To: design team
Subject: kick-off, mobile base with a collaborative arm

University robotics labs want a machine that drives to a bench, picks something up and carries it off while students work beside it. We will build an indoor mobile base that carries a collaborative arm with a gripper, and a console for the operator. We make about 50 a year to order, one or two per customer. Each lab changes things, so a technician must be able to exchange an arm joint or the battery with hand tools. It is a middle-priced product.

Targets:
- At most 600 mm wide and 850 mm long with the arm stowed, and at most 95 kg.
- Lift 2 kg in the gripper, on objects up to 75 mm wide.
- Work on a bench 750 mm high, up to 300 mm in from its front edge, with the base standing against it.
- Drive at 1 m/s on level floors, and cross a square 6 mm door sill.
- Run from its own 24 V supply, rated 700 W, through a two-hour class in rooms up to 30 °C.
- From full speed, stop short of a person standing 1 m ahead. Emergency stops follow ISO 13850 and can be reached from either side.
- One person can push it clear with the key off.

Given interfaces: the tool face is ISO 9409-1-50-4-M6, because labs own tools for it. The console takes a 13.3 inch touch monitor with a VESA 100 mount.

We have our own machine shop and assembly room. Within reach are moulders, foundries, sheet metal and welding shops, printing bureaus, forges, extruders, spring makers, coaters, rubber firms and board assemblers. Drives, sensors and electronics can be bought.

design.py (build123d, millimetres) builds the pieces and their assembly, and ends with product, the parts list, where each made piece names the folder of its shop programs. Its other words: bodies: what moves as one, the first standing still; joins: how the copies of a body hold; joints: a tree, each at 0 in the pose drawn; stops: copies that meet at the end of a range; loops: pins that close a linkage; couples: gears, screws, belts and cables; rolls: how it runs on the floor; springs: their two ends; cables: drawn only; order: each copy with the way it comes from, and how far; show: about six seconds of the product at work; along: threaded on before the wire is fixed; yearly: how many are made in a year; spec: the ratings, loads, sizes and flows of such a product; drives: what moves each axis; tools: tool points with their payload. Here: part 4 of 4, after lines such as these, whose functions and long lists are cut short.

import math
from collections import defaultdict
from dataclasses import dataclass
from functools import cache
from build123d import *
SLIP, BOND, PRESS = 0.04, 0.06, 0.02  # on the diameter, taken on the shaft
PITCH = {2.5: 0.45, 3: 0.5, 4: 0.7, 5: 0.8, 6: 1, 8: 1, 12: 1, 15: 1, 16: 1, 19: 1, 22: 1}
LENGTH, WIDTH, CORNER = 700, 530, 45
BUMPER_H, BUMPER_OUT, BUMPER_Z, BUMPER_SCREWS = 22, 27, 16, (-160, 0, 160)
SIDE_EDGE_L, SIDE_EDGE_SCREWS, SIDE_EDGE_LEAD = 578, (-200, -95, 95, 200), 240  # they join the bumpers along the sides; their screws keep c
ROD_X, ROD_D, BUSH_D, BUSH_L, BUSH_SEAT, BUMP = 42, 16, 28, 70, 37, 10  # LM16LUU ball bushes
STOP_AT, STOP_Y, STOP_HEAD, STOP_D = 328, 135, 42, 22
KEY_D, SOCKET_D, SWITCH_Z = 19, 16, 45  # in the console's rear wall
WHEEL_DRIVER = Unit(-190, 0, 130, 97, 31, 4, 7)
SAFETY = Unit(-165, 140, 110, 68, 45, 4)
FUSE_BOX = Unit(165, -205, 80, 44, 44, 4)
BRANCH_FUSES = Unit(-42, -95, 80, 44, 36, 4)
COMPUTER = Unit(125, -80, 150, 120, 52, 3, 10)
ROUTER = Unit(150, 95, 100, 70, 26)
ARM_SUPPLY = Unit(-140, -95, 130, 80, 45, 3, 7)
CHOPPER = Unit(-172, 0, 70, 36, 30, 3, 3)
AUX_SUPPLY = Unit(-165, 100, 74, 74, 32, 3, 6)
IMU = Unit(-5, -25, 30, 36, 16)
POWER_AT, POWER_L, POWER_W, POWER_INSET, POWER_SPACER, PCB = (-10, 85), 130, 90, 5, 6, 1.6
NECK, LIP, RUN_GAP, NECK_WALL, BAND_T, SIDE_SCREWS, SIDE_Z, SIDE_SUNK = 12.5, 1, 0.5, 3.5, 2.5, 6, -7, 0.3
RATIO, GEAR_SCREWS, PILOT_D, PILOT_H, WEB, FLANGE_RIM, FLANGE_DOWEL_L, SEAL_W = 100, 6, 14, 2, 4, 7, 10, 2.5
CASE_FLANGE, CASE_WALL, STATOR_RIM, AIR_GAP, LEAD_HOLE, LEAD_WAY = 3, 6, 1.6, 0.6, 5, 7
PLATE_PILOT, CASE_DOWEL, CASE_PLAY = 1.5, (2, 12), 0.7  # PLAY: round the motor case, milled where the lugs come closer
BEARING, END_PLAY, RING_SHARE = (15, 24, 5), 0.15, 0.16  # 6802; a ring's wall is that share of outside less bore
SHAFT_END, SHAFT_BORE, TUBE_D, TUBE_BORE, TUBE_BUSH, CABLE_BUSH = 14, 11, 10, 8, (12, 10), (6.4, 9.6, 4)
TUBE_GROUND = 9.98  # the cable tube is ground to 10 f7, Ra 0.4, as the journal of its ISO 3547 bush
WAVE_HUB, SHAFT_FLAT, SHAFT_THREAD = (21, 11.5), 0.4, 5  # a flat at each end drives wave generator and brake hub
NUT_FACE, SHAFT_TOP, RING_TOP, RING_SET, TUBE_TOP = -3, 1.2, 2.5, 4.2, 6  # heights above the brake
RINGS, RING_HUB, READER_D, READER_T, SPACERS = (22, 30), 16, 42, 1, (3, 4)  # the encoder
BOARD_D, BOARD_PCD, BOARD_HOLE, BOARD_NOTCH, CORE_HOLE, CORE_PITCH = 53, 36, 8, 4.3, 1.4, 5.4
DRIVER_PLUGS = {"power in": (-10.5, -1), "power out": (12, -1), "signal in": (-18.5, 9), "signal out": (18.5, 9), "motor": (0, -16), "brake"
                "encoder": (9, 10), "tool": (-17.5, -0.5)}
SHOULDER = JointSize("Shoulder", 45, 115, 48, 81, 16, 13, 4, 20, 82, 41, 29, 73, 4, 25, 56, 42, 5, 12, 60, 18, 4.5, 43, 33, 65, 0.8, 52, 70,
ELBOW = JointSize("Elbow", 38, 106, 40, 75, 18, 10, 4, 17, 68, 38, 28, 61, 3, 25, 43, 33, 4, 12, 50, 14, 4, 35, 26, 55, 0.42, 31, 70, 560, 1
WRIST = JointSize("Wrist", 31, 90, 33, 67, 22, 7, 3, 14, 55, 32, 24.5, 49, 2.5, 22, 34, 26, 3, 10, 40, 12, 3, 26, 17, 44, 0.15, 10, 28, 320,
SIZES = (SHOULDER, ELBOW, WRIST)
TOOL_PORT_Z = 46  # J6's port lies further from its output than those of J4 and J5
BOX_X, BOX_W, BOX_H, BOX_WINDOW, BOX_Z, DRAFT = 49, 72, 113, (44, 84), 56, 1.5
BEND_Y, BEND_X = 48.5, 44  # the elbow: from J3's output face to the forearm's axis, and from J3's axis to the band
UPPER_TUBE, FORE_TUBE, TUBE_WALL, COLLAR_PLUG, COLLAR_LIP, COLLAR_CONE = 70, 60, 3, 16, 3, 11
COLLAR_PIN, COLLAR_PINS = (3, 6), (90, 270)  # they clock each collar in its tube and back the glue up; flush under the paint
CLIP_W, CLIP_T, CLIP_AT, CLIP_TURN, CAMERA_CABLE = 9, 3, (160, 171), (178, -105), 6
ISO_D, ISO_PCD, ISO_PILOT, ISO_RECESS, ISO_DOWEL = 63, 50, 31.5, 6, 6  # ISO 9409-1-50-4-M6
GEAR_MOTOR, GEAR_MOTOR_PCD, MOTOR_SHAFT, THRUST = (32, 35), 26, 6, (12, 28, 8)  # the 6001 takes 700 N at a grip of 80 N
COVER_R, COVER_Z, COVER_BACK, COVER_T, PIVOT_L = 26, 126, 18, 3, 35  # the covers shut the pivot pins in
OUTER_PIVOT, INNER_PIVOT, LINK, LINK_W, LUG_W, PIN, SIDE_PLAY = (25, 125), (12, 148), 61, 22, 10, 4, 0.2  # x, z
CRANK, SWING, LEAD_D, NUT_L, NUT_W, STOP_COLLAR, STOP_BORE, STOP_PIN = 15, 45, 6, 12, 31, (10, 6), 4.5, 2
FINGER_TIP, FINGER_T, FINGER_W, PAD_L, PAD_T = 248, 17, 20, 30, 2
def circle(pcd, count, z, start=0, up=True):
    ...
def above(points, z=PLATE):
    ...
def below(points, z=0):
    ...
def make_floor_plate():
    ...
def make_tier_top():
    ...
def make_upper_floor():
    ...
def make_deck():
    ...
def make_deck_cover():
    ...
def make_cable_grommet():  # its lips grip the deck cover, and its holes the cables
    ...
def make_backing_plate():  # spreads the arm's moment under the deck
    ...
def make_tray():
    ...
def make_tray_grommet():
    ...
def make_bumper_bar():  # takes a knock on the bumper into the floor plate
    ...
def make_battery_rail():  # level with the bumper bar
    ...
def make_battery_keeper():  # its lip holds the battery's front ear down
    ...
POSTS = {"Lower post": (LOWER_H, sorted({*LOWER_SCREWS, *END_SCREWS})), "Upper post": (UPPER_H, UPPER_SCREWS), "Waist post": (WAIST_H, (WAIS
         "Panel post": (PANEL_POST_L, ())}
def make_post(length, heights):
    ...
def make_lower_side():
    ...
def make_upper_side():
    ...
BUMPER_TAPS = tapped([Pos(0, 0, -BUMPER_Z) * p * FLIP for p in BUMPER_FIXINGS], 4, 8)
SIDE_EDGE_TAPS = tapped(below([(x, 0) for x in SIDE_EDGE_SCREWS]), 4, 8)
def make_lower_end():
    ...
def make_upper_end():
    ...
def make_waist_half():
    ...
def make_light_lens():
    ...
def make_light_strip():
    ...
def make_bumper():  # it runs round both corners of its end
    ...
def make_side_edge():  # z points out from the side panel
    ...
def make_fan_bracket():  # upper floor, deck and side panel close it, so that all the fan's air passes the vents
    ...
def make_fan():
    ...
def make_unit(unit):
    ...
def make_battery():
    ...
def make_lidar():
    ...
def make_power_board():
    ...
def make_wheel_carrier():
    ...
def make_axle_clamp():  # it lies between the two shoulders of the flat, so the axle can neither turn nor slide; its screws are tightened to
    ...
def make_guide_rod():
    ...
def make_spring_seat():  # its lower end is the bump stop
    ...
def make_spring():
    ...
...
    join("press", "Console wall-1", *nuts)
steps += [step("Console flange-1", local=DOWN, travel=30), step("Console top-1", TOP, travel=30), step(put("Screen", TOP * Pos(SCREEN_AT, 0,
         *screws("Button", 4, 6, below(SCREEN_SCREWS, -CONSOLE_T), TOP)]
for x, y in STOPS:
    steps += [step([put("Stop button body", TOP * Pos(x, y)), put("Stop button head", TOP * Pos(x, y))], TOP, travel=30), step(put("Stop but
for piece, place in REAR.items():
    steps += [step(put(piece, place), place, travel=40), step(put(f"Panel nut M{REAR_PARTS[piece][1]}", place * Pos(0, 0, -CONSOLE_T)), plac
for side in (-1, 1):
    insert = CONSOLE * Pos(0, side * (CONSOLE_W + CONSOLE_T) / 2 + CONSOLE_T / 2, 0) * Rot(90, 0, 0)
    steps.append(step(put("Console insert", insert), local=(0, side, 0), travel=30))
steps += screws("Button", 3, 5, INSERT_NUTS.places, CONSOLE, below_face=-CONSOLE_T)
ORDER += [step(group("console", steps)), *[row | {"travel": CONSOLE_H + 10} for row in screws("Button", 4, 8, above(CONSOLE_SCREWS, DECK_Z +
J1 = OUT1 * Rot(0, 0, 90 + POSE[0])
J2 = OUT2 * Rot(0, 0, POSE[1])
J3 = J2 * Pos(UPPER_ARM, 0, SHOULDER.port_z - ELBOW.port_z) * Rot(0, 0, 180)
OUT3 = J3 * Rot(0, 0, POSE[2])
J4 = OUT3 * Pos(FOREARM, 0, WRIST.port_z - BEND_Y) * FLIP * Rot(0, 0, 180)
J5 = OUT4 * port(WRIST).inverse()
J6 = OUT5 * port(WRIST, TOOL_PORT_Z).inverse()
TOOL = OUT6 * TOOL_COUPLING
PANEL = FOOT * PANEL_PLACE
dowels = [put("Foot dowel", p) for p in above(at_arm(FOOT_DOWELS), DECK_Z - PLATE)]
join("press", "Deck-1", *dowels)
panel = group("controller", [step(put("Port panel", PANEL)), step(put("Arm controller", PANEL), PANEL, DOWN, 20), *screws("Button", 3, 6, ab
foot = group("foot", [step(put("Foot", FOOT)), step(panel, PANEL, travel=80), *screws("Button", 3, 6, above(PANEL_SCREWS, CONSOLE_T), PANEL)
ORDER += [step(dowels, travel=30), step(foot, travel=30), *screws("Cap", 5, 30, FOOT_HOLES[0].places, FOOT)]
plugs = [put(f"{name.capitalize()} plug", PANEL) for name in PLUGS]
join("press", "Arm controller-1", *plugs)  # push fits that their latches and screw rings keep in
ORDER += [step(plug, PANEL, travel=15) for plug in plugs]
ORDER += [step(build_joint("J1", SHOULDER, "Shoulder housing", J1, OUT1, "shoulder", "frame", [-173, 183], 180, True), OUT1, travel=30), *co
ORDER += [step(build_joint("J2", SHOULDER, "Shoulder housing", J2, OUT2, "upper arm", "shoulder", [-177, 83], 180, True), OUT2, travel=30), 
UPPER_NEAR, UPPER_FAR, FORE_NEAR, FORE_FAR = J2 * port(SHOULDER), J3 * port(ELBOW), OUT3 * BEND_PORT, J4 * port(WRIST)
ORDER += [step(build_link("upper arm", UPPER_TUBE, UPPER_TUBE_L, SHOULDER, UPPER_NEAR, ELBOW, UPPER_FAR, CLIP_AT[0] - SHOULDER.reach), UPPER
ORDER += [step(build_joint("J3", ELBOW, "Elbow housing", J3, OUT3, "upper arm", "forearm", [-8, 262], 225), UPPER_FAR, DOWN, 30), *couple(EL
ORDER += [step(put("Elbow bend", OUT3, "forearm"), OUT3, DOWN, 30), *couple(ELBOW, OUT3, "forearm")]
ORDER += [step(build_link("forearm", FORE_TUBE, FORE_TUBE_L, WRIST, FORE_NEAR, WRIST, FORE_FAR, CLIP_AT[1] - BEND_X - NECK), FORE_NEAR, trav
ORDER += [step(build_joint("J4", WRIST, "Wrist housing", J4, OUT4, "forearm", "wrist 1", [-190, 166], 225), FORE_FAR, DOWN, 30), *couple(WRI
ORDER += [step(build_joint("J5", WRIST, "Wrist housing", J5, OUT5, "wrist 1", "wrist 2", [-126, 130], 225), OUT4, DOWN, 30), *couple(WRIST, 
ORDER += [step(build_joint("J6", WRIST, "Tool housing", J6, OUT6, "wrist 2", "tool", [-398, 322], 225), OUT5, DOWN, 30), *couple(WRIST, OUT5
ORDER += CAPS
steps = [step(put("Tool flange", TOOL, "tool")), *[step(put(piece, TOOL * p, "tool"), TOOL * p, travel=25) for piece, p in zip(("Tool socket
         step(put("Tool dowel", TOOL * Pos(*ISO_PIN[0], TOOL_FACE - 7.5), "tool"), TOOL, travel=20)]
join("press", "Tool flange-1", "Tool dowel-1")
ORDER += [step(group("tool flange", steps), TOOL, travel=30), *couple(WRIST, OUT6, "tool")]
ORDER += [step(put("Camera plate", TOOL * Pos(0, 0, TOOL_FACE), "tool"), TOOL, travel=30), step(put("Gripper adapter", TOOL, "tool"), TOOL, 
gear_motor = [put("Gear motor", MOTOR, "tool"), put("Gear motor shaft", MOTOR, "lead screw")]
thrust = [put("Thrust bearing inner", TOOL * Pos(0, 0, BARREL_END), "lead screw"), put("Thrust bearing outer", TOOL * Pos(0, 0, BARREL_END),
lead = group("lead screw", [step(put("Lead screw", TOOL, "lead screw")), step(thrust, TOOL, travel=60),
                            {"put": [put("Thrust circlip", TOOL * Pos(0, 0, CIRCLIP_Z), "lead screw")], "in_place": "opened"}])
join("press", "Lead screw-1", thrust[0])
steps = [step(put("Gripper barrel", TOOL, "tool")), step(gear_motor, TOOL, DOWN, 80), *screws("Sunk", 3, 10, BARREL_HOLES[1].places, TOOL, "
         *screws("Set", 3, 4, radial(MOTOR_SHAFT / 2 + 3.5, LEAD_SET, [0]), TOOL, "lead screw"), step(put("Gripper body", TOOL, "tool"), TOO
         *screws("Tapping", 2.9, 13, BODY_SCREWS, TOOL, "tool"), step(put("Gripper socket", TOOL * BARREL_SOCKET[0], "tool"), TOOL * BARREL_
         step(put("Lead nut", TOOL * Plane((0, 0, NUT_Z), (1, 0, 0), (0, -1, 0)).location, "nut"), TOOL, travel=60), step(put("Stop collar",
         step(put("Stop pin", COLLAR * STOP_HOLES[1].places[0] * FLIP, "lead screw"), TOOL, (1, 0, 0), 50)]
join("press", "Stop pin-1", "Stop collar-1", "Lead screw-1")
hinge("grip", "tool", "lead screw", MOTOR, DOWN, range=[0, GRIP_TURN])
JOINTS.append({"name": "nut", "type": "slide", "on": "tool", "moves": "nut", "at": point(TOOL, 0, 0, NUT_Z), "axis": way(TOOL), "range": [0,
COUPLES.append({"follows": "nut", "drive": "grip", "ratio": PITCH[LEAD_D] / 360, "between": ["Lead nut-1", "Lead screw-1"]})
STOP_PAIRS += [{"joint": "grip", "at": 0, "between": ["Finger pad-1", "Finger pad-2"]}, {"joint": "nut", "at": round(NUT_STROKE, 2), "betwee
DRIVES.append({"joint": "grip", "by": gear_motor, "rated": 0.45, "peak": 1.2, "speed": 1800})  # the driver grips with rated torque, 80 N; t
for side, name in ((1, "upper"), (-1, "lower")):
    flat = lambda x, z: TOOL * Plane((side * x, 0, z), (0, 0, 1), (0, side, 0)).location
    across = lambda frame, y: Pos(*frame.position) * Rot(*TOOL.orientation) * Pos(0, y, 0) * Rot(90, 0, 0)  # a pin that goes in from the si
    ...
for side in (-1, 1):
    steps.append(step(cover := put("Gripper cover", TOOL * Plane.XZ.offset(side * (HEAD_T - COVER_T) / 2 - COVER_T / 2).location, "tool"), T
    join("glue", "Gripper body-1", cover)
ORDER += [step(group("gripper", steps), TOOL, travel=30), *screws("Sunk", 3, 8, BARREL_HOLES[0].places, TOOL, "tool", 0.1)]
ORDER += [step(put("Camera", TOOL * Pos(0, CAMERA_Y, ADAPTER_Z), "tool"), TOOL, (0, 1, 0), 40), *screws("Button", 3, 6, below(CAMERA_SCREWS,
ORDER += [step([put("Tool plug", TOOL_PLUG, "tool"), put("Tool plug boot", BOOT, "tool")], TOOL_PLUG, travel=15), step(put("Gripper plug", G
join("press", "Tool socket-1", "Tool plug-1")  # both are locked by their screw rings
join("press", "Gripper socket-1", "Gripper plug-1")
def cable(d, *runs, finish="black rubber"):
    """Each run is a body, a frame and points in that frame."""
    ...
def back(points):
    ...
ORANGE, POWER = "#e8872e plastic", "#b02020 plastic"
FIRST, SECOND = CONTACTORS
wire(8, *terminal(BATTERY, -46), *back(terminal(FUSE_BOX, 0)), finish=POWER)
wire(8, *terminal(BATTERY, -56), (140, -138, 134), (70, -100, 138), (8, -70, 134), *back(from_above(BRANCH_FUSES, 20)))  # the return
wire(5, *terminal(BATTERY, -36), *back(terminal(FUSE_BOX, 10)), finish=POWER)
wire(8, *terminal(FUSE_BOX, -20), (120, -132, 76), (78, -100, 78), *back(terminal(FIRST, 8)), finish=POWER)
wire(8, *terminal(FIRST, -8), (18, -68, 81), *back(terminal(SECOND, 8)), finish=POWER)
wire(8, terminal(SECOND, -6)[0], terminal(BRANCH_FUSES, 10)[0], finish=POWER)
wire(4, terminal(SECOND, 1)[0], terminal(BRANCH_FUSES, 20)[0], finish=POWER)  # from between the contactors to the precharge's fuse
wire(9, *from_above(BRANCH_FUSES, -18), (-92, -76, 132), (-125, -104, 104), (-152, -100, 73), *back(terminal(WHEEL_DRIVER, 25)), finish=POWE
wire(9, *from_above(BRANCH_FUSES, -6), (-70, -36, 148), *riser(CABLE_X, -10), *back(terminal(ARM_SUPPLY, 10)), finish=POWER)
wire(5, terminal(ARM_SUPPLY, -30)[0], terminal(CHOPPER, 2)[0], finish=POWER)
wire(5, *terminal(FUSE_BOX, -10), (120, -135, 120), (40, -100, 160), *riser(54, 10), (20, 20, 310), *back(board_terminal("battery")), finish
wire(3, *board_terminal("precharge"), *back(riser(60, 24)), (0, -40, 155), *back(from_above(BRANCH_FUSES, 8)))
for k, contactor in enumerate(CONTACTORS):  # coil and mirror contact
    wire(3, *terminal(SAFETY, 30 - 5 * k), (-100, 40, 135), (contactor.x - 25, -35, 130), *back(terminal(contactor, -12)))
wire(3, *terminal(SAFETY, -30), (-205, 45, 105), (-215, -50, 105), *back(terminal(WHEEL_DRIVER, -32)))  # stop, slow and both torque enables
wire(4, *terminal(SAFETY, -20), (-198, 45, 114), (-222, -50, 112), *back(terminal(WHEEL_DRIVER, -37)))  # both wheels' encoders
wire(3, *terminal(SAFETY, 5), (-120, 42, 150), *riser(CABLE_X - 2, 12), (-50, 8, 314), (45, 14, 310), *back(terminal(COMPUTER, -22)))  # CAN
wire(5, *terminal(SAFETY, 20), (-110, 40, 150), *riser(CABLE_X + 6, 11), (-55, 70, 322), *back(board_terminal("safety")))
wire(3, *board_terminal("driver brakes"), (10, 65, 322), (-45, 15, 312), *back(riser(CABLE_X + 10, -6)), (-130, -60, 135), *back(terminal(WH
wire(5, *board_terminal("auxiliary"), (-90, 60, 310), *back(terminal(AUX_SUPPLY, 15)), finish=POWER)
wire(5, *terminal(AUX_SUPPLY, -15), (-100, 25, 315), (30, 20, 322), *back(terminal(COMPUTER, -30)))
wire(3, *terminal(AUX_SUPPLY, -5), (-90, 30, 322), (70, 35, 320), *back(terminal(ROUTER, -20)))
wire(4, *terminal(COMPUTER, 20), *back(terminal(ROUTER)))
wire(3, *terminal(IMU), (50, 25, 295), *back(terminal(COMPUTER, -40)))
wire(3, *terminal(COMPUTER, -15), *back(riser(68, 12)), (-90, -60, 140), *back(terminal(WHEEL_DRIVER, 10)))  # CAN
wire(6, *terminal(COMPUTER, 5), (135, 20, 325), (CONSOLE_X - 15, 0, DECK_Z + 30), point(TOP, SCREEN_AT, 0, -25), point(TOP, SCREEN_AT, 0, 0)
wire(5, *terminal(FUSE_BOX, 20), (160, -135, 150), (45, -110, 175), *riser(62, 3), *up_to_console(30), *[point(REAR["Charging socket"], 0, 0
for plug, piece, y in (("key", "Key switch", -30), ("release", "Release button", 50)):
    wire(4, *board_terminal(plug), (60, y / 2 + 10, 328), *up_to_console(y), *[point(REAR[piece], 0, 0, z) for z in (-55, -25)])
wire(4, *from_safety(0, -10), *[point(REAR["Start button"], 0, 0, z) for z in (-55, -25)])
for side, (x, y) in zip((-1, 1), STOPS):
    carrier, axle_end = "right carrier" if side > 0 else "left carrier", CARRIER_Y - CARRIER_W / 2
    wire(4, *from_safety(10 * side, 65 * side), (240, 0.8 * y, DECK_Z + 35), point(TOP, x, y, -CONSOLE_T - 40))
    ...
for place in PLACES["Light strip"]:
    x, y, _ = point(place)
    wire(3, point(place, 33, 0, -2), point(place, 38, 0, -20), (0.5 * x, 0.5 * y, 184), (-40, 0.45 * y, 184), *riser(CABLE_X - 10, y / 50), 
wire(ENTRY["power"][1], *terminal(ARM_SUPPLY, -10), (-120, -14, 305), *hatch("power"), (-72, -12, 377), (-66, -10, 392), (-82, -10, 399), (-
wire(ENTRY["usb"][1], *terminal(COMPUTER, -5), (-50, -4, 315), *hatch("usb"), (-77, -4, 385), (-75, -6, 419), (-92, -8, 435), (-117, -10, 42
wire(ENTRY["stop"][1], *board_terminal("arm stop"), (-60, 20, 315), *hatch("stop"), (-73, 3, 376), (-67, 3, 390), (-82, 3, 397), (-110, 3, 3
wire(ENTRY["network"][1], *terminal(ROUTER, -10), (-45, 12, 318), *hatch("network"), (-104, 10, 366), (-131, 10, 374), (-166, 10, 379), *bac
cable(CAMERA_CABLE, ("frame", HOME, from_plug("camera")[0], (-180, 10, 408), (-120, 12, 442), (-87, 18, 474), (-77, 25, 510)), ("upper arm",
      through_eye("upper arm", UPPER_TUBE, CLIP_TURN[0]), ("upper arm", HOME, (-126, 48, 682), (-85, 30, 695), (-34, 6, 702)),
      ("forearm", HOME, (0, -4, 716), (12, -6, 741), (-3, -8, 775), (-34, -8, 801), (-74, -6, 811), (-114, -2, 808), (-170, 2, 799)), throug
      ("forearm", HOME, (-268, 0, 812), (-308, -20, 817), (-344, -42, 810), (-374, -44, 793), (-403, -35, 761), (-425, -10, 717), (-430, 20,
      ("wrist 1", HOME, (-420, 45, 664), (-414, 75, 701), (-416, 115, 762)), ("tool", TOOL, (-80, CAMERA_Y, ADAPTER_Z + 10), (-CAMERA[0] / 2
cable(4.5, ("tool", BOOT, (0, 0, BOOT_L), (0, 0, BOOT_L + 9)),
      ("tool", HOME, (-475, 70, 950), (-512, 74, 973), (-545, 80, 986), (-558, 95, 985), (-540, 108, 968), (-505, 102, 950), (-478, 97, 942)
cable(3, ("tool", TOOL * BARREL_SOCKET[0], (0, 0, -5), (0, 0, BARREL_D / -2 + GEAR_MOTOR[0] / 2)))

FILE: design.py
def gap_r(size):
    return max(size.case_d / 2 + 2.7, BOARD_D / 2 - 2)


def on_board(size, plug, pad=0):
    """A lead's end: on one of a pair of solder pads, or in a plug."""
    return DRIVER_PLUGS[plug][0], DRIVER_PLUGS[plug][1] + pad, size.board_z + PCB + (0 if pad else 2)


def by_tube(size, core, plug=None):
    """From the output's spigot through the cable tube and the grommet to the board."""
    (x, y, pad), z, plug = core, size.board_z, plug or ("power in" if core[1] else "signal in")
    end = on_board(size, plug, pad)
    return [(x, y, -5), (x, y, 6), (x, y, z - 6), (x, y, z + 2.5), (end[0] / 2, end[1] / 2, z + 6), end]


def by_port(size, port_z, core):
    """From the board down beside the motor and through the window into the port."""
    y, z, r, window = 1.9 * core[1], size.board_z, gap_r(size), window_z(size)
    start = on_board(size, "power out" if y else "signal out", core[2])
    return [start, (19, (y + start[1]) / 2, z + 6), (r, y, z + 1), (r, y, z - 5), (r, y, window + 6), (size.r - 1, y, window - 1), (size.r + 4, y, (window + 2 * port_z) / 3)]


HARNESS = "grey plastic"
# each core: where it lies in the cable tube, and how far its pad is from the middle of the pair
for d, finish, core in ((1.8, POWER, (0.6, 1, CORE_PITCH / 2)), (1.8, "black plastic", (0.6, -1, -CORE_PITCH / 2)), (1.8, HARNESS, (-1.1, 0, 0))):
    tube, side = lambda size: by_tube(size, core), lambda size, port_z=None: by_port(size, port_z or size.port_z, core)
    cable(d, ("frame", PANEL, *[(2 * core[1], y, -BOX_X) for y in (BOX_Z + BOX_WINDOW[1] / 2 - 1, 120)]), ("shoulder", J1, *tube(SHOULDER)), finish=finish)
    cable(d, ("shoulder", J1, *side(SHOULDER)), ("upper arm", J2, *tube(SHOULDER)), finish=finish)
    cable(d, ("upper arm", J2, *side(SHOULDER)), ("upper arm", UPPER_NEAR, (0, 15 + 2 * core[1], 90)), ("upper arm", J3, *back(side(ELBOW))), finish=finish)
    cable(d, ("upper arm", J3, *back(tube(ELBOW))), ("forearm", OUT3, (12, 2 * core[1], -38), (BEND_X, 2 * core[1], -BEND_Y)), ("forearm", FORE_NEAR, (0, 12 - 2 * core[1], 90)),
          ("forearm", J4, *back(side(WRIST))), finish=finish)
    cable(d, ("forearm", J4, *back(tube(WRIST))), ("wrist 1", J5, *back(side(WRIST))), finish=finish)
    cable(d, ("wrist 1", J5, *back(tube(WRIST))), ("wrist 2", J6, *back(side(WRIST, TOOL_PORT_Z))), finish=finish)
for plug, place, core in (("tool", 0, (0.8, 0.8, 0)), ("signal in", 0, (-0.8, 0.8, 0)), ("buttons", 1, (0.8, -0.8, 0)), ("buttons", 2, (-0.8, -0.8, 0))):  # thin cores for J6's two turns
    cable(1.4, ("wrist 2", J6, *back(by_tube(WRIST, core, plug))), ("tool", TOOL, (0, core[1], 14)), ("tool", TOOL * TOOL_PORTS[place], (0, core[0], -18), (0, core[0], -9)), finish=HARNESS)
for button in TOOL_PORTS[1:]:  # each teach button returns to the socket's ground contact
    cable(1, ("tool", TOOL * button, (2.5, 0, -9), (2.5, 0, -16)), ("tool", TOOL * TOOL_PORTS[0], (2.5, 0, -16), (2.5, 0, -9)), finish="black plastic")
for size, frame, body in ((SHOULDER, J1, "shoulder"), (SHOULDER, J2, "upper arm"), (ELBOW, J3, "upper arm"), (WRIST, J4, "forearm"), (WRIST, J5, "wrist 1"), (WRIST, J6, "wrist 2")):
    r, z, reader = gap_r(size), size.board_z, size.encoder_z + SPACERS[0] + READER_T
    for k in (-1, 0, 1):  # the three phases, in glass sleeving
        y = 1.5 * k
        cable(1.2, (body, frame, (STATOR_RIM - size.stator_d / 2, y, lead_z(size) - 0.5), (-size.case_d / 2, y, lead_z(size) + 0.3), (-r, y, lead_z(size) + 8), (-r, y, z), (k - 20, y - 5, z + 5.5),
                    (k - 10, y - 15, z + 5.5), (4 * k, y - 18, z + 4)), finish=POWER)
    cable(1.5, (body, frame, (19, 4, size.encoder_z), (23.5, 3.4, z - 5), (25.5, 3.2, z + 1), (21, 8, z + 5.8), (13, 14, z + 5.8), on_board(size, "brake")))
    cable(1.5, (body, frame, (4, 20, reader), (4, 24.5, reader + 1), (4, 27.3, z + 1), (4, 23, z + 5.8), (5, 15, z + 5.8), on_board(size, "encoder")), finish=HARNESS)


def copies(piece, shape):
    return [place * shape for place in PLACES[piece]]


def screw_copies(kind, d, length):
    return copies(f"{kind} screw M{d:g}x{length:g}", make_screw(SCREW_KINDS[kind], d, length))


if __name__ == "__main__":
    assembly = Compound(children=[
        *copies("Floor plate", make_floor_plate()),  # Floor plate
        *copies("Castor plate", make_castor_plate()),  # Castor plate
        *copies("Castor fork", make_castor_fork()),  # Castor fork
        *copies("Castor wheels", make_castor_wheels()),  # Castor wheels
        *copies("Lower post", make_post(*POSTS["Lower post"])),  # Lower post
        *copies("Panel post", make_post(*POSTS["Panel post"])),  # Panel post
        *copies("Bumper bar", make_bumper_bar()),  # Bumper bar
        *copies("Wheel carrier", make_wheel_carrier()),  # Wheel carrier
        *copies("Guide bush", make_sleeve(ROD_D + SLIP, BUSH_D - SLIP, BUSH_L)),  # Guide bush
        *copies("Axle clamp", make_axle_clamp()),  # Axle clamp
        *copies("Hub motor stator", make_hub_stator()),  # Hub motor stator
        *copies("Hub motor rotor", make_hub_rotor()),  # Hub motor rotor
        *copies("Tyre", make_tyre()),  # Tyre
        *copies("Spring", make_spring()),  # Spring
        *copies("Spring seat", make_spring_seat()),  # Spring seat
        *copies("Guide rod", make_guide_rod()),  # Guide rod
        *copies("Battery rail", make_battery_rail()),  # Battery rail
        *copies("Battery keeper", make_battery_keeper()),  # Battery keeper
        *copies("Battery", make_battery()),  # Battery
        *copies("Wheel driver", make_unit(WHEEL_DRIVER)),  # Wheel driver
        *copies("Contactor", make_unit(FIRST)),  # Contactor
        *copies("Safety controller", make_unit(SAFETY)),  # Safety controller
        *copies("Fuse box", make_unit(FUSE_BOX)),  # Fuse box
        *copies("Branch fuse box", make_unit(BRANCH_FUSES)),  # Branch fuse box
        *copies("Tier top", make_tier_top()),  # Tier top
        *copies("Waist post", make_post(*POSTS["Waist post"])),  # Waist post
        *copies("Waist half", make_waist_half()),  # Waist half
        *copies("Lidar", make_lidar()),  # Lidar

        *copies("Upper floor", make_upper_floor()),  # Upper floor
        *copies("Upper post", make_post(*POSTS["Upper post"])),  # Upper post
        *copies("Arm post", make_post(*POSTS["Arm post"])),  # Arm post
        *copies("Tray", make_tray()),  # Tray
        *copies("Tray grommet", make_tray_grommet()),  # Tray grommet
        *copies("Computer", make_unit(COMPUTER)),  # Computer
        *copies("Router", make_unit(ROUTER)),  # Router
        *copies("Arm supply", make_unit(ARM_SUPPLY)),  # Arm supply
        *copies("Brake chopper", make_unit(CHOPPER)),  # Brake chopper
        *copies("Auxiliary supply", make_unit(AUX_SUPPLY)),  # Auxiliary supply
        *copies("Inertial unit", make_unit(IMU)),  # Inertial unit
        *copies("Board spacer", make_sleeve(3.2, 6, POWER_SPACER)),  # Board spacer
        *copies("Power board", make_power_board()),  # Power board
        *copies("Fan bracket", make_fan_bracket()),  # Fan bracket
        *copies("Fan", make_fan()),  # Fan
        *copies("Lock nut", make_lock_nut()),  # Lock nut
        *copies("Deck cover", make_deck_cover()),  # Deck cover
        *copies("Cable grommet", make_cable_grommet()),  # Cable grommet
        *copies("Backing plate", make_backing_plate()),  # Backing plate
        *copies("Deck", make_deck()),  # Deck
        *copies("Lower end", make_lower_end()),  # Lower end
        *copies("Light lens", make_light_lens()),  # Light lens
        *copies("Light strip", make_light_strip()),  # Light strip
        *copies("Bumper", make_bumper()),  # Bumper
        *copies("Side edge", make_side_edge()),  # Side edge
        *copies("Upper end", make_upper_end()),  # Upper end
        *copies("Lower side", make_lower_side()),  # Lower side
        *copies("Upper side", make_upper_side()),  # Upper side
        *copies("Console wall", make_console_wall()),  # Console wall
        *copies("Console flange", make_console_flange()),  # Console flange
        *copies("Console top", make_console_top()),  # Console top
        *copies("Clinch nut", make_clinch_nut()),  # Clinch nut
        *copies("Screen", make_screen()),  # Screen
        *copies("Stop button body", make_stop_body()),  # Stop button body
        *copies("Stop button head", make_stop_head()),  # Stop button head
        *copies("Stop button contacts", make_stop_contacts()),  # Stop button contacts
        *copies("Key switch", make_panel_part(KEY_D, 22, 4, 25)),  # Key switch
        *copies("Panel nut M19", make_panel_nut(KEY_D)),  # Panel nut M19
        *copies("Start button", make_panel_part(KEY_D, 22, 2, 25)),  # Start button
        *copies("Release button", make_panel_part(KEY_D, 22, 2, 25)),  # Release button
        *copies("Charging socket", make_panel_part(SOCKET_D, 19, 6, 14, (12, 8))),  # Charging socket
        *copies("Panel nut M16", make_panel_nut(SOCKET_D)),  # Panel nut M16
        *copies("Console insert", make_console_insert()),  # Console insert
        *copies("Foot dowel", make_dowel(5, 16)),  # Foot dowel
        *copies("Port panel", make_port_panel()),  # Port panel
        *copies("Arm controller", make_controller()),  # Arm controller
        *copies("Foot", make_foot()),  # Foot
        *copies("Power plug", make_power_plug()),  # Power plug
        *copies("Stop plug", make_plug("stop")),  # Stop plug
        *copies("Usb plug", make_plug("usb")),  # Usb plug
        *copies("Camera plug", make_plug("camera")),  # Camera plug
        *copies("Network plug", make_plug("network")),  # Network plug
        *copies("Shoulder motor shaft", make_motor_shaft(SHOULDER)),  # Shoulder motor shaft
        *copies("Shoulder rotor", make_rotor(SHOULDER)),  # Shoulder rotor
        *copies("Shaft bearing inner", make_bearing_inner(*BEARING)),  # Shaft bearing inner
        *copies("Shaft bearing outer", make_bearing_outer(*BEARING)),  # Shaft bearing outer
        *copies("Tube bush", make_sleeve(TUBE_GROUND + SLIP, TUBE_BUSH[0] + PRESS, TUBE_BUSH[1])),  # Tube bush
        *copies("Shoulder motor case", make_motor_case(SHOULDER)),  # Shoulder motor case
        *copies("Case dowel", make_dowel(*CASE_DOWEL)),  # Case dowel
        *copies("Shoulder stator", make_stator(SHOULDER)),  # Shoulder stator
        *copies("Shoulder bearing plate", make_bearing_plate(SHOULDER)),  # Shoulder bearing plate
        *copies("Shoulder winding", make_winding(SHOULDER)),  # Shoulder winding
        *copies("Shoulder output flange", make_output_flange(SHOULDER)),  # Shoulder output flange
        *copies("Shoulder flange dowel", make_dowel(SHOULDER.out_screw, FLANGE_DOWEL_L)),  # Shoulder flange dowel
        *copies("Shoulder cable tube", make_cable_tube(SHOULDER)),  # Shoulder cable tube
        *copies("Cable bush", make_cable_bush()),  # Cable bush
        *copies("Shoulder housing", make_housing(SHOULDER, SHOULDER.port_z)),  # Shoulder housing
        *copies("Shoulder wave generator", make_wave_generator(SHOULDER)),  # Shoulder wave generator
        *copies("Shoulder flexspline", make_flexspline(SHOULDER)),  # Shoulder flexspline
        *copies("Shoulder circular spline", make_circular_spline(SHOULDER)),  # Shoulder circular spline
        *copies("Shoulder output bearing outer", make_output_bearing_outer(SHOULDER)),  # Shoulder output bearing outer
        *copies("Shoulder output seal", make_output_seal(SHOULDER)),  # Shoulder output seal
        *copies("Shoulder output bearing inner", make_output_bearing_inner(SHOULDER)),  # Shoulder output bearing inner
        *copies("Shoulder brake", make_brake(SHOULDER)),  # Shoulder brake
        *copies("Shoulder brake disc", make_brake_disc(SHOULDER)),  # Shoulder brake disc
        *copies("Shoulder brake hub", make_brake_hub(SHOULDER)),  # Shoulder brake hub
        *copies("Motor encoder ring", make_motor_ring()),  # Motor encoder ring
        *copies("Output encoder ring", make_output_ring()),  # Output encoder ring
        *copies("Encoder reader", make_encoder_reader()),  # Encoder reader
        *copies("Shoulder O-ring", make_oring(SHOULDER)),  # Shoulder O-ring
        *copies("Reader spacer", make_sleeve(2.7, 5, SPACERS[0])),  # Reader spacer
        *copies("Driver spacer", make_sleeve(2.7, 5, SPACERS[1])),  # Driver spacer
        *copies("Driver board", make_driver_board()),  # Driver board
        *copies("Board grommet", make_board_grommet()),  # Board grommet
        *copies("Shoulder cap", make_cap(SHOULDER)),  # Shoulder cap
        *copies("Shoulder band", make_band(SHOULDER)),  # Shoulder band
        *copies("Shoulder collar", make_collar(SHOULDER, UPPER_TUBE)),  # Shoulder collar
        *copies("Elbow collar", make_collar(ELBOW, UPPER_TUBE)),  # Elbow collar
        *copies("Collar pin", make_dowel(*COLLAR_PIN)),  # Collar pin
        *copies("Upper arm tube", make_tube(UPPER_TUBE, UPPER_TUBE_L)),  # Upper arm tube
        *copies("Upper arm cable band", make_cable_band(UPPER_TUBE, CLIP_TURN[0])),  # Upper arm cable band
        *copies("Elbow motor shaft", make_motor_shaft(ELBOW)),  # Elbow motor shaft
        *copies("Elbow rotor", make_rotor(ELBOW)),  # Elbow rotor
        *copies("Elbow motor case", make_motor_case(ELBOW)),  # Elbow motor case
        *copies("Elbow stator", make_stator(ELBOW)),  # Elbow stator
        *copies("Elbow bearing plate", make_bearing_plate(ELBOW)),  # Elbow bearing plate
        *copies("Elbow winding", make_winding(ELBOW)),  # Elbow winding
        *copies("Elbow output flange", make_output_flange(ELBOW)),  # Elbow output flange
        *copies("Elbow flange dowel", make_dowel(ELBOW.out_screw, FLANGE_DOWEL_L)),  # Elbow flange dowel
        *copies("Elbow cable tube", make_cable_tube(ELBOW)),  # Elbow cable tube
        *copies("Elbow housing", make_housing(ELBOW, ELBOW.port_z)),  # Elbow housing
        *copies("Elbow wave generator", make_wave_generator(ELBOW)),  # Elbow wave generator
        *copies("Elbow flexspline", make_flexspline(ELBOW)),  # Elbow flexspline
        *copies("Elbow circular spline", make_circular_spline(ELBOW)),  # Elbow circular spline
        *copies("Elbow output bearing outer", make_output_bearing_outer(ELBOW)),  # Elbow output bearing outer
        *copies("Elbow output seal", make_output_seal(ELBOW)),  # Elbow output seal
        *copies("Elbow output bearing inner", make_output_bearing_inner(ELBOW)),  # Elbow output bearing inner
        *copies("Elbow brake", make_brake(ELBOW)),  # Elbow brake
        *copies("Elbow brake disc", make_brake_disc(ELBOW)),  # Elbow brake disc
        *copies("Elbow brake hub", make_brake_hub(ELBOW)),  # Elbow brake hub
        *copies("Elbow O-ring", make_oring(ELBOW)),  # Elbow O-ring
        *copies("Elbow cap", make_cap(ELBOW)),  # Elbow cap
        *copies("Elbow band", make_band(ELBOW)),  # Elbow band
        *copies("Elbow bend", make_elbow_bend()),  # Elbow bend
        *copies("Wrist collar", make_collar(WRIST, FORE_TUBE)),  # Wrist collar
        *copies("Forearm tube", make_tube(FORE_TUBE, FORE_TUBE_L)),  # Forearm tube
        *copies("Forearm cable band", make_cable_band(FORE_TUBE, CLIP_TURN[1])),  # Forearm cable band
        *copies("Wrist band", make_band(WRIST)),  # Wrist band
        *copies("Wrist motor shaft", make_motor_shaft(WRIST)),  # Wrist motor shaft
        *copies("Wrist rotor", make_rotor(WRIST)),  # Wrist rotor
        *copies("Wrist motor case", make_motor_case(WRIST)),  # Wrist motor case
        *copies("Wrist stator", make_stator(WRIST)),  # Wrist stator
        *copies("Wrist bearing plate", make_bearing_plate(WRIST)),  # Wrist bearing plate
        *copies("Wrist winding", make_winding(WRIST)),  # Wrist winding
        *copies("Wrist output flange", make_output_flange(WRIST)),  # Wrist output flange
        *copies("Wrist flange dowel", make_dowel(WRIST.out_screw, FLANGE_DOWEL_L)),  # Wrist flange dowel
        *copies("Wrist cable tube", make_cable_tube(WRIST)),  # Wrist cable tube
        *copies("Wrist housing", make_housing(WRIST, WRIST.port_z)),  # Wrist housing
        *copies("Wrist wave generator", make_wave_generator(WRIST)),  # Wrist wave generator
        *copies("Wrist flexspline", make_flexspline(WRIST)),  # Wrist flexspline
        *copies("Wrist circular spline", make_circular_spline(WRIST)),  # Wrist circular spline
        *copies("Wrist output bearing outer", make_output_bearing_outer(WRIST)),  # Wrist output bearing outer
        *copies("Wrist output seal", make_output_seal(WRIST)),  # Wrist output seal
        *copies("Wrist output bearing inner", make_output_bearing_inner(WRIST)),  # Wrist output bearing inner
        *copies("Wrist brake", make_brake(WRIST)),  # Wrist brake
        *copies("Wrist brake disc", make_brake_disc(WRIST)),  # Wrist brake disc
        *copies("Wrist brake hub", make_brake_hub(WRIST)),  # Wrist brake hub
        *copies("Wrist O-ring", make_oring(WRIST)),  # Wrist O-ring
        *copies("Wrist cap", make_cap(WRIST)),  # Wrist cap
        *copies("Tool housing", make_housing(WRIST, TOOL_PORT_Z)),  # Tool housing
        *copies("Tool flange", make_tool_flange()),  # Tool flange
        *copies("Tool socket", make_panel_part(12, 15, 2, 9, (8, 6))),  # Tool socket
        *copies("Teach button", make_panel_part(12, 14, 2, 9)),  # Teach button
        *copies("Tool dowel", make_dowel(ISO_DOWEL, 16)),  # Tool dowel
        *copies("Camera plate", make_camera_plate()),  # Camera plate
        *copies("Gripper adapter", make_gripper_adapter()),  # Gripper adapter
        *copies("Gear motor", make_gear_motor()),  # Gear motor
        *copies("Gear motor shaft", make_gear_motor_shaft()),  # Gear motor shaft
        *copies("Thrust bearing inner", make_bearing_inner(*THRUST)),  # Thrust bearing inner
        *copies("Thrust bearing outer", make_bearing_outer(*THRUST)),  # Thrust bearing outer
        *copies("Lead screw", make_lead_screw()),  # Lead screw
        *copies("Thrust circlip", make_circlip()),  # Thrust circlip
        *copies("Gripper barrel", make_gripper_barrel()),  # Gripper barrel
        *copies("Gripper body", make_gripper_body()),  # Gripper body
        *copies("Gripper socket", make_panel_part(8, 10, 9, 5, (5, 5))),  # Gripper socket
        *copies("Lead nut", make_lead_nut()),  # Lead nut
        *copies("Stop collar", make_stop_collar()),  # Stop collar
        *copies("Stop pin", make_dowel(STOP_PIN, STOP_COLLAR[0])),  # Stop pin
        *copies("Outer link", make_outer_link()),  # Outer link
        *copies("Inner link", make_inner_link()),  # Inner link
        *copies("Finger", make_finger()),  # Finger
        *copies("Finger pad", make_finger_pad()),  # Finger pad
        *copies("Crank pin", make_dowel(PIN, LINK_W)),  # Crank pin
        *copies("Pivot pin", make_dowel(PIN, PIVOT_L)),  # Pivot pin
        *copies("Finger pin", make_finger_pin()),  # Finger pin
        *copies("Gripper cover", make_gripper_cover()),  # Gripper cover
        *copies("Camera", make_camera()),  # Camera
        *copies("Tool plug", make_angle_plug()),  # Tool plug
        *copies("Tool plug boot", make_plug_boot()),  # Tool plug boot
        *copies("Gripper plug", make_round_plug((5, 4.5), 9, 22)),  # Gripper plug
        *screw_copies("Button", 3, 5),  # Button screw M3x5
        *screw_copies("Button", 3, 6),  # Button screw M3x6
        *screw_copies("Button", 4, 6),  # Button screw M4x6
        *screw_copies("Button", 4, 8),  # Button screw M4x8
        *screw_copies("Button", 4, 10),  # Button screw M4x10
        *screw_copies("Cap", 2.5, 14),  # Cap screw M2.5x14
        *screw_copies("Cap", 2.5, 16),  # Cap screw M2.5x16
        *screw_copies("Cap", 2.5, 20),  # Cap screw M2.5x20
        *screw_copies("Cap", 2.5, 22),  # Cap screw M2.5x22
        *screw_copies("Cap", 3, 6),  # Cap screw M3x6
        *screw_copies("Cap", 3, 10),  # Cap screw M3x10
        *screw_copies("Cap", 3, 12),  # Cap screw M3x12
        *screw_copies("Cap", 3, 25),  # Cap screw M3x25
        *screw_copies("Cap", 4, 10),  # Cap screw M4x10
        *screw_copies("Cap", 4, 12),  # Cap screw M4x12
        *screw_copies("Cap", 4, 25),  # Cap screw M4x25
        *screw_copies("Cap", 4, 35),  # Cap screw M4x35
        *screw_copies("Cap", 5, 10),  # Cap screw M5x10
        *screw_copies("Cap", 5, 12),  # Cap screw M5x12
        *screw_copies("Cap", 5, 16),  # Cap screw M5x16
        *screw_copies("Cap", 5, 20),  # Cap screw M5x20
        *screw_copies("Cap", 5, 30),  # Cap screw M5x30
        *screw_copies("Cap", 6, 20),  # Cap screw M6x20
        *screw_copies("Panel", 4, 10),  # Panel screw M4x10
        *screw_copies("Set", 2.5, 3),  # Set screw M2.5x3
        *screw_copies("Set", 3, 4),  # Set screw M3x4
        *screw_copies("Sunk", 3, 8),  # Sunk screw M3x8
        *screw_copies("Sunk", 3, 10),  # Sunk screw M3x10
        *screw_copies("Sunk", 4, 10),  # Sunk screw M4x10
        *screw_copies("Sunk", 5, 16),  # Sunk screw M5x16
        *screw_copies("Sunk", 5, 25),  # Sunk screw M5x25
        *screw_copies("Tapping", 2.9, 13),  # Tapping screw M2.9x13
        *screw_copies("Tapping", 2.9, 16),  # Tapping screw M2.9x16
    ])

# ================================================================ the product
ALU, SHEET, CAST, STEEL = "aluminium 6061-T6", "aluminium 5052-H32", "aluminium A356", "steel DC01"
WHITE, BLACK, BLUE, RED, BARE = "white paint", "black paint", "#1740a8 paint", "#a82a2c paint", "aluminium"


def made(name, material, finish, **more):
    return {name: {"folder": name.lower().replace(" ", "_"), "material": material, "finish": finish, **more}}


def bought(name, sold_as, material, finish, grams, threads=None):
    return {name: {"bought": sold_as, "material": material, "finish": finish, "grams": grams, **({"threads": threads} if threads else {})}}


def threads(places, d, depth, male=False, start=0, pitch=None):
    return [{"male": male, "d": d, "pitch": pitch or PITCH[d], "from": point(p, 0, 0, -start), "to": point(p, 0, 0, -depth)} for p in places]


def joint_pieces(s):
    """Reducers, brakes and the largest and smallest motor are the kinds that are made to an arm maker's sizes"""
    n, (r, _, _, v), taps = s.name, race(s), gear_taps(s)
    reducer = f"strain wave reducer unit {s.frame}, {RATIO} to 1, long cup {s.cup_l}, high torque {s.gear_nm} N m, hollow, with crossed roller bearing {2 * r + v:.0f}"
    motor = f"frameless torque motor {s.stator_d} x {s.stack}, bore {s.rotor_bore}, {s.motor_nm} N m, 48 V"
    brake, brake_grams = f"slim hollow spring-applied brake {s.brake_d} x {s.brake_l}, {s.brake_nm} N m, 24 V 5 W, splined hub, bore {BEARING[0]}", 0.0045 * s.brake_l * s.brake_d ** 2
    return {**made(f"{n} housing", CAST, WHITE), **made(f"{n} cap", "PA12", BLUE), **made(f"{n} band", "silicone", "#1740a8 rubber"), **made(f"{n} collar", ALU, WHITE), **made(f"{n} output flange", ALU, BARE),
            **made(f"{n} cable tube", "stainless steel 304", "stainless steel"), **made(f"{n} bearing plate", ALU, BARE), **made(f"{n} motor case", ALU, BARE),
            **made(f"{n} motor shaft", "alloy steel 42CrMo4", "steel", threads=threads([Pos(0, 0, s.encoder_z + SHAFT_TOP)], BEARING[0], SHAFT_THREAD, True)),
            **bought(f"{n} output bearing outer", reducer, "bearing steel", "grey steel", round(0.55 * s.gear_grams), threads(taps.places, taps.d, taps.depth)),
            **bought(f"{n} output bearing inner", reducer, "bearing steel", "bright steel", round(0.16 * s.gear_grams), threads(out_screws(s, -RUN_GAP), s.out_screw, out_thread(s))),
            **bought(f"{n} circular spline", reducer, "cast iron", "grey steel", round(0.17 * s.gear_grams)),
            **bought(f"{n} flexspline", reducer, "alloy steel", "bright steel", round(0.04 * s.gear_grams)),
            **bought(f"{n} wave generator", reducer, "bearing steel", "bright steel", round(0.08 * s.gear_grams), threads(wave_screw(s), 3, 3.5)),
            **bought(f"{n} output seal", reducer, "rubber NBR", "black rubber", 1), f"{n} O-ring": {"bought": f"ORING {oring_bore(s)}x1.5"},
            **bought(f"{n} brake", brake, "steel and copper", "blackened steel", round(0.9 * brake_grams), threads(board_screws(s.brake_l), 2.5, 5)),
            **bought(f"{n} brake disc", brake, "steel", "steel", round(0.06 * brake_grams)), **bought(f"{n} brake hub", brake, "steel", "bright steel", round(0.5 * s.brake_l)),
            f"{n} flange dowel": {"bought": f"ISO2338 {s.out_screw}x{FLANGE_DOWEL_L}"},
            **bought(f"{n} stator", motor, "laminated silicon steel", "steel", round(0.52 * s.motor_grams)), **bought(f"{n} winding", motor, "copper, potted", "copper", round(0.08 * s.motor_grams)),
            **bought(f"{n} rotor", motor, "steel ring with neodymium magnets", "nickel", round(0.28 * s.motor_grams))}


HUB_MOTOR, CASTOR = "brushless hub motor 6.5 inch, 24 V 200 W, 8 N m, 4096-line encoder, spring-applied brake 12 N m", "twin wheel swivel castor 36 mm, recessed head, 80 kg"
STOP_BUTTON = "emergency stop button 22 mm, mushroom head, twist release, two opening contacts"
GRIP_MOTOR = "brushless planetary gear motor 32 mm, 48 V 15 W, 300 rpm, 0.45 N m, with CAN driver"
ENCODER = f"dual inductive absolute encoder {READER_D}"  # each ring has its own coils, and neither the other ring nor the brake's field disturbs it
ANGLED, PUSH_BUTTON = "right-angle push-pull plug, 5 poles, 60 V 4 A, keyed, with boot", "metal push button 19 mm, closing contact, 24 V 2 A"
PIECES = {
    **made("Floor plate", ALU, BLACK), **made("Tier top", ALU, BLACK), **made("Upper floor", ALU, BLACK), **made("Deck", ALU, "#26272b paint"), **made("Deck cover", "acrylic", "#08080e plastic"),
    **made("Backing plate", "mild steel S235", "zinc steel"), **made("Tray", SHEET, BARE), **made("Fan bracket", SHEET, BARE), **made("Bumper bar", ALU, BARE),
    **{k: v for name in POSTS for k, v in made(name, ALU, BLACK if name == "Panel post" else BARE).items()},
    **made("Lower side", SHEET, WHITE), **made("Upper side", SHEET, WHITE), **made("Lower end", SHEET, BLACK), **made("Upper end", SHEET, WHITE), **made("Waist half", SHEET, "light grey paint"),
    **made("Light lens", "acrylic", "#d5d7dc plastic"), **made("Wheel carrier", ALU, BARE), **made("Guide rod", "hardened shaft steel", "bright steel"), **made("Spring", "spring steel", "blackened steel"),
    **made("Spring seat", "acetal (POM)", "white plastic"), **made("Axle clamp", "mild steel S235", "zinc steel"), **made("Battery rail", ALU, BARE), **made("Battery keeper", ALU, BARE),
    **made("Console wall", STEEL, WHITE), **made("Console top", STEEL, WHITE), **made("Console flange", STEEL, WHITE), **made("Console insert", STEEL, BLACK),
    **made("Power board", "FR4", "green"), **made("Driver board", "FR4", "green"), **made("Foot", CAST, WHITE), **made("Port panel", STEEL, WHITE), **made("Tool housing", CAST, WHITE),
    **made("Elbow bend", CAST, WHITE), **made("Upper arm tube", ALU, WHITE), **made("Forearm tube", ALU, WHITE), **made("Upper arm cable band", "PA12", "white plastic"),
    **made("Forearm cable band", "PA12", "white plastic"), **made("Tool flange", ALU, BARE), **made("Gripper adapter", ALU, BARE), **made("Gripper barrel", ALU, BARE), **made("Camera plate", SHEET, BLACK),
    **made("Gripper body", "PA12", WHITE), **made("Gripper cover", "acrylic", "grey plastic"), **made("Outer link", ALU, RED), **made("Inner link", ALU, RED), **made("Finger", ALU, RED),
    **made("Finger pad", "rubber NBR", "#5a2226 rubber"), **made("Finger pin", "stainless steel 303", "stainless steel"),
    **made("Lead screw", "stainless steel 303", "stainless steel", threads=threads([Pos(0, 0, LEAD_STEP)], LEAD_D, LEAD_STEP - LEAD_START, True)),
    **made("Lead nut", "phosphor bronze", "bronze", threads=threads(NUT_THREAD.places, LEAD_D, NUT_L)),
    **made("Stop collar", "stainless steel 303", "stainless steel"),
    **{k: v for size in SIZES for k, v in joint_pieces(size).items()},
    **bought("Hub motor stator", HUB_MOTOR, "steel and copper", "steel", 1800), **bought("Hub motor rotor", HUB_MOTOR, "aluminium and magnets", "aluminium", 1200),
    **bought("Tyre", HUB_MOTOR, "rubber", "black rubber", 380), **bought("Guide bush", "linear ball bush LM16LUU, 16 x 28 x 70, sealed, 1230 N", "bearing steel", "bright steel", 145),
    **bought("Castor plate", CASTOR, "steel", "zinc steel", 220), **bought("Castor fork", CASTOR, "steel", "zinc steel", 90), **bought("Castor wheels", CASTOR, "PA6", "#b9b2a8 plastic", 55),
    **bought("Bumper", "pressure-sensitive safety edge 22 x 27, made to shape with four active bends of 45 degrees, two opening contacts, two leads", "rubber EPDM on aluminium", "black rubber", 370,
             threads(BUMPER_TAPS.places, 4, 8)),
    **bought("Side edge", f"pressure-sensitive safety edge 22 x 27, {SIDE_EDGE_L} long, two opening contacts", "rubber EPDM on aluminium", "black rubber", 350, threads(SIDE_EDGE_TAPS.places, 4, 8)),
    **bought("Cable grommet", "split cable grommet with strain relief, for four cables, 44 x 18", "rubber EPDM", "black rubber", 5),
    **bought("Tray grommet", "rubber grommet for a 40 mm hole, 40 x 32, 4 mm panel", "rubber EPDM", "black rubber", 5),
    **bought("Fuse box", "fuse box with lid, three ways: 80 A, 10 A and 7.5 A, 32 V", "PA6", "black plastic", 110),
    **bought("Branch fuse box", "fuse box with lid and return bar, four ways: 40 A, 40 A, 2 A and 2 A, 32 V", "PA6", "black plastic", 120),
    **bought("Light strip", "LED strip 12 V 1 W, 100 x 10", "FR4", "white plastic", 3), **bought("Fan", "axial fan 60 x 60 x 25, 12 V 2 W, 38 m3/h, 55 Pa", "PBT", "black plastic", 64),
    **bought("Lidar", "lidar scanner 270 degrees, 10 m, switched field sets, two-channel protective output and warning output, 12 V 3 W, powered over Ethernet", "PC", "black plastic", 150),
    **bought("Battery", "lithium iron phosphate battery 24 V 30 Ah, with 100 A protection board, thermistor, one-way charging port, keyed plugs and strap", "steel case", "#24344e paint", 7500),
    **bought("Wheel driver", "two-channel servo driver 24 V, 2 x 15 A, CAN, two high-side brake outputs, two encoder outputs, stop and slow inputs, two-channel safe torque off", "aluminium", "black paint", 430),
    **bought("Contactor", "DC contactor 100 A with mirror contact, suppressed coil 24 V 2 W", "PA6", "black plastic", 190),
    **bought("Safety controller", "programmable safety controller 24 V 4 W, 20 inputs, 16 timed outputs, two encoder inputs, CAN, monitored start and feedback loop", "PA6", "yellow plastic", 370),
    **bought("Brake chopper", "brake chopper with resistor, clamps at 54 V, 15 A peak, 200 J a stop", "aluminium", "aluminium", 150),
    **bought("Computer", "fanless computer 12 V 35 W, CAN, Ethernet, USB", "aluminium", "dark grey paint", 1100), **bought("Router", "wireless router with five ports, two of them powered, 12 V 10 W", "steel", "black paint", 230),
    **bought("Arm supply", "two-way DC converter 24 V to 48 V, 480 W, 15 A for 5 s", "aluminium", "aluminium", 750), **bought("Auxiliary supply", "DC converter 24 V to 12 V, 150 W", "aluminium", "aluminium", 290),
    **bought("Inertial unit", "inertial sensor, USB 5 V", "aluminium", "#a82a2c paint", 30), **bought("Board spacer", "spacer sleeve 3.2 x 6 x 6", "PA6", "white plastic", 0.2),
    **bought("Screen", "touch monitor 13.3 inch, 12 V 10 W, VESA 100", "glass and aluminium", "#1c1c1f paint", 900, threads(SCREEN_TAPS.places, 4, 6)),
    **bought("Stop button body", STOP_BUTTON, "zinc", "chrome", 45, threads([HOME], STOP_D, 16, True)), **bought("Stop button head", STOP_BUTTON, "PC", "#e8484a plastic", 12),
    **bought("Stop button contacts", "contact block with lock ring for a 22 mm stop button, two opening contacts 6 A", "PA6", "black plastic", 30, threads([HOME], STOP_D, 15.5)),
    **bought("Key switch", "key switch 19 mm, 24 V 3 A", "zinc", "chrome", 35, threads([HOME], KEY_D, 25, True)),
    **{k: v for name in ("Start button", "Release button") for k, v in bought(name, PUSH_BUTTON, "stainless steel", "steel", 22, threads([HOME], KEY_D, 25, True)).items()},
    **bought("Panel nut M19", "panel nut M19 x 1", "brass", "nickel", 4, threads([HOME], KEY_D, 3)),
    **bought("Charging socket", "circular socket GX16, 2 poles, 7 A", "zinc", "nickel", 12, threads([HOME], SOCKET_D, 14, True)),
    **bought("Panel nut M16", "panel nut M16 x 1", "brass", "nickel", 3, threads([HOME], SOCKET_D, 3)),
    **bought("Arm controller", "embedded arm controller 24 V 8 W, CAN, powered Ethernet, USB, two-channel stop and guard inputs and home position output", "aluminium", "steel", 190, threads(above(CONTROLLER_SCREWS, 0), 3, 6)),
    **bought("Power plug", "circular power plug, 2 poles, 48 V 16 A, keyed, with moulded boot and ferrite", "PA6", "black plastic", 20), **bought("Stop plug", "pluggable terminal, two rows, 8 poles", "PA6", "#5f9a66 plastic", 4),
    **bought("Usb plug", "USB plug", "PVC", "black plastic", 6), **bought("Camera plug", "RJ45 plug with boot", "PC", "#e8872e plastic", 3),
    **bought("Network plug", "RJ45 plug with boot", "PC", "#e8872e plastic", 3),
    "Shaft bearing inner": {"bought": "BEARING 6802"}, "Shaft bearing outer": {"bought": "BEARING 6802"}, "Thrust bearing inner": {"bought": "BEARING 6001"}, "Thrust bearing outer": {"bought": "BEARING 6001"},
    **bought("Thrust circlip", "shaft circlip DIN 471 12 x 1, groove 11.5 x 1.1", "spring steel", "blackened spring steel", 0.5),
    **bought("Tube bush", "wrapped composite bush 10 x 12 x 10", "steel and PTFE", "bronze", 2.5), **bought("Board grommet", "slit rubber grommet for an 8 mm hole, 8 x 4.4, 1.6 mm panel", "silicone", "black rubber", 0.2),
    **bought("Reader spacer", "spacer sleeve 2.7 x 5 x 3", "aluminium", "aluminium", 0.1), **bought("Driver spacer", "spacer sleeve 2.7 x 5 x 4", "aluminium", "aluminium", 0.15),
    **bought("Cable bush", "flanged cable bush 6.4 x 8 x 4", "PA6", "white plastic", 0.1), "Clinch nut": {"bought": "CLINCH M3"}, "Lock nut": {"bought": "ISO10511 M4"},
    **bought("Motor encoder ring", f"outer target ring for a {ENCODER}, hub M15 x 1", "aluminium", "aluminium", 3, threads([Pos(0, 0, SHAFT_TOP)], BEARING[0], SHAFT_TOP - NUT_FACE)),
    **bought("Output encoder ring", f"inner target ring for a {ENCODER}, bore 10", "aluminium", "aluminium", 2, threads(RING_SCREW, 2.5, 3)),
    **bought("Encoder reader", f"{ENCODER}, read board, 18 bit, SPI, 3.3 V 0.3 W", "FR4", "green", 4),
    "Case dowel": {"bought": "ISO2338 2x12"}, "Collar pin": {"bought": "ISO2338 3x6", "finish": WHITE}, "Stop pin": {"bought": "ISO2338 2x10"},
    "Foot dowel": {"bought": "ISO2338 5x16"}, "Tool dowel": {"bought": "ISO2338 6x16"}, "Crank pin": {"bought": "ISO2338 4x22"}, "Pivot pin": {"bought": "ISO2338 4x35"},
    **bought("Tool socket", "push-pull socket, thread M12 x 1, 5 poles, 60 V 4 A", "brass", "nickel", 12, threads([HOME], 12, 9, True)), **bought("Teach button", "metal push button 12 mm", "stainless steel", "steel", 8, threads([HOME], 12, 9, True)),
    **bought("Gripper socket", "circular socket M8, 4 poles, 60 V 3 A", "brass", "nickel", 5, threads([HOME], 8, 5, True)),
    **bought("Tool plug", ANGLED, "brass", "chrome", 16), **bought("Tool plug boot", ANGLED, "PUR", "black plastic", 2),
    **bought("Gripper plug", "circular plug M8, 4 poles, 60 V 3 A, keyed", "PUR", "black plastic", 4),
    **bought("Camera", "depth camera 90 x 25 x 25, powered over Ethernet, 3 W", "aluminium", "aluminium", 72, threads(below([(x, 0) for x, _ in CAMERA_SCREWS]), 3, 4.5)),
    **bought("Gear motor", GRIP_MOTOR, "steel", "steel", 130, threads(circle(GEAR_MOTOR_PCD, 4, 0), 3, 6)), **bought("Gear motor shaft", GRIP_MOTOR, "steel", "bright steel", 5),

    **{name: {"bought": f"{standard} {'M' * (standard != 'TAPPING')}{d:g}x{length:g}"} for name, (standard, d, length) in SCREWS.items()},
    **bought("Panel screw M4x10", "countersunk screw with cross recess, ISO 7046, M4 x 10", "stainless steel", "steel", 1, threads([HOME], 4, 10, True, 1.75)),
}
for name in ("Sunk screw M3x8", "Button screw M3x6", "Button screw M4x8", "Cap screw M5x30"):  # the bright heads on gripper, camera, console and foot
    PIECES[name]["finish"] = "stainless steel"

product = {
    "name": "Mobile base with collaborative arm",
    "yearly": 50,
    "pieces": PIECES,
    "bodies": dict(BODIES),
    "joins": JOINS,
    "joints": JOINTS,
    "couples": COUPLES,
    "loops": LOOPS,
    "stops": STOP_PAIRS,
    "springs": SPRINGS,
    "drives": DRIVES,
    "tools": [{"on": "Gripper body-1", "at": point(TOOL, 0, 0, FINGER_TIP - PAD_L / 2), "payload_kg": 2}],  # 3 kg on the flange, with the gripper
    "rolls": {"along": [-1, 0, 0], "wheels": [["left wheel", "Tyre-1"], ["right wheel", "Tyre-2"], *[[f"castor {k} roll", f"Castor wheels-{k}"] for k in (2, 4)]]},
    "cables": CABLES,
    "order": ORDER,
    "show": [
        {"move": {"J2": 20, "J5": -90}, "seconds": 1},
        {"move": {"roll": 300, "grip": 1600, "castor 1 swivel": 90, "castor 3 swivel": -90}, "seconds": 1.3},
        {"move": {"J1": 35, "J2": -65, "J3": 35, "J4": -65, "J5": 5, "J6": -38, "grip": 4000}, "seconds": 1.8},
        {"move": {"grip": 2800}, "seconds": 0.9},
        {"move": {"J1": -40, "J2": -30, "J3": 40, "J4": -20, "J5": 60, "J6": 90}, "seconds": 1.8},
    ],
    "spec": {"grams": 84500, "size": [None, WIDTH + 2 * BUMPER_OUT, None], "volts": 24, "watts": 700, "mates": [["Tool flange-1", "PCD 50"], ["Console top-1", "VESA 100"]]},  # the mass is an estimate
}
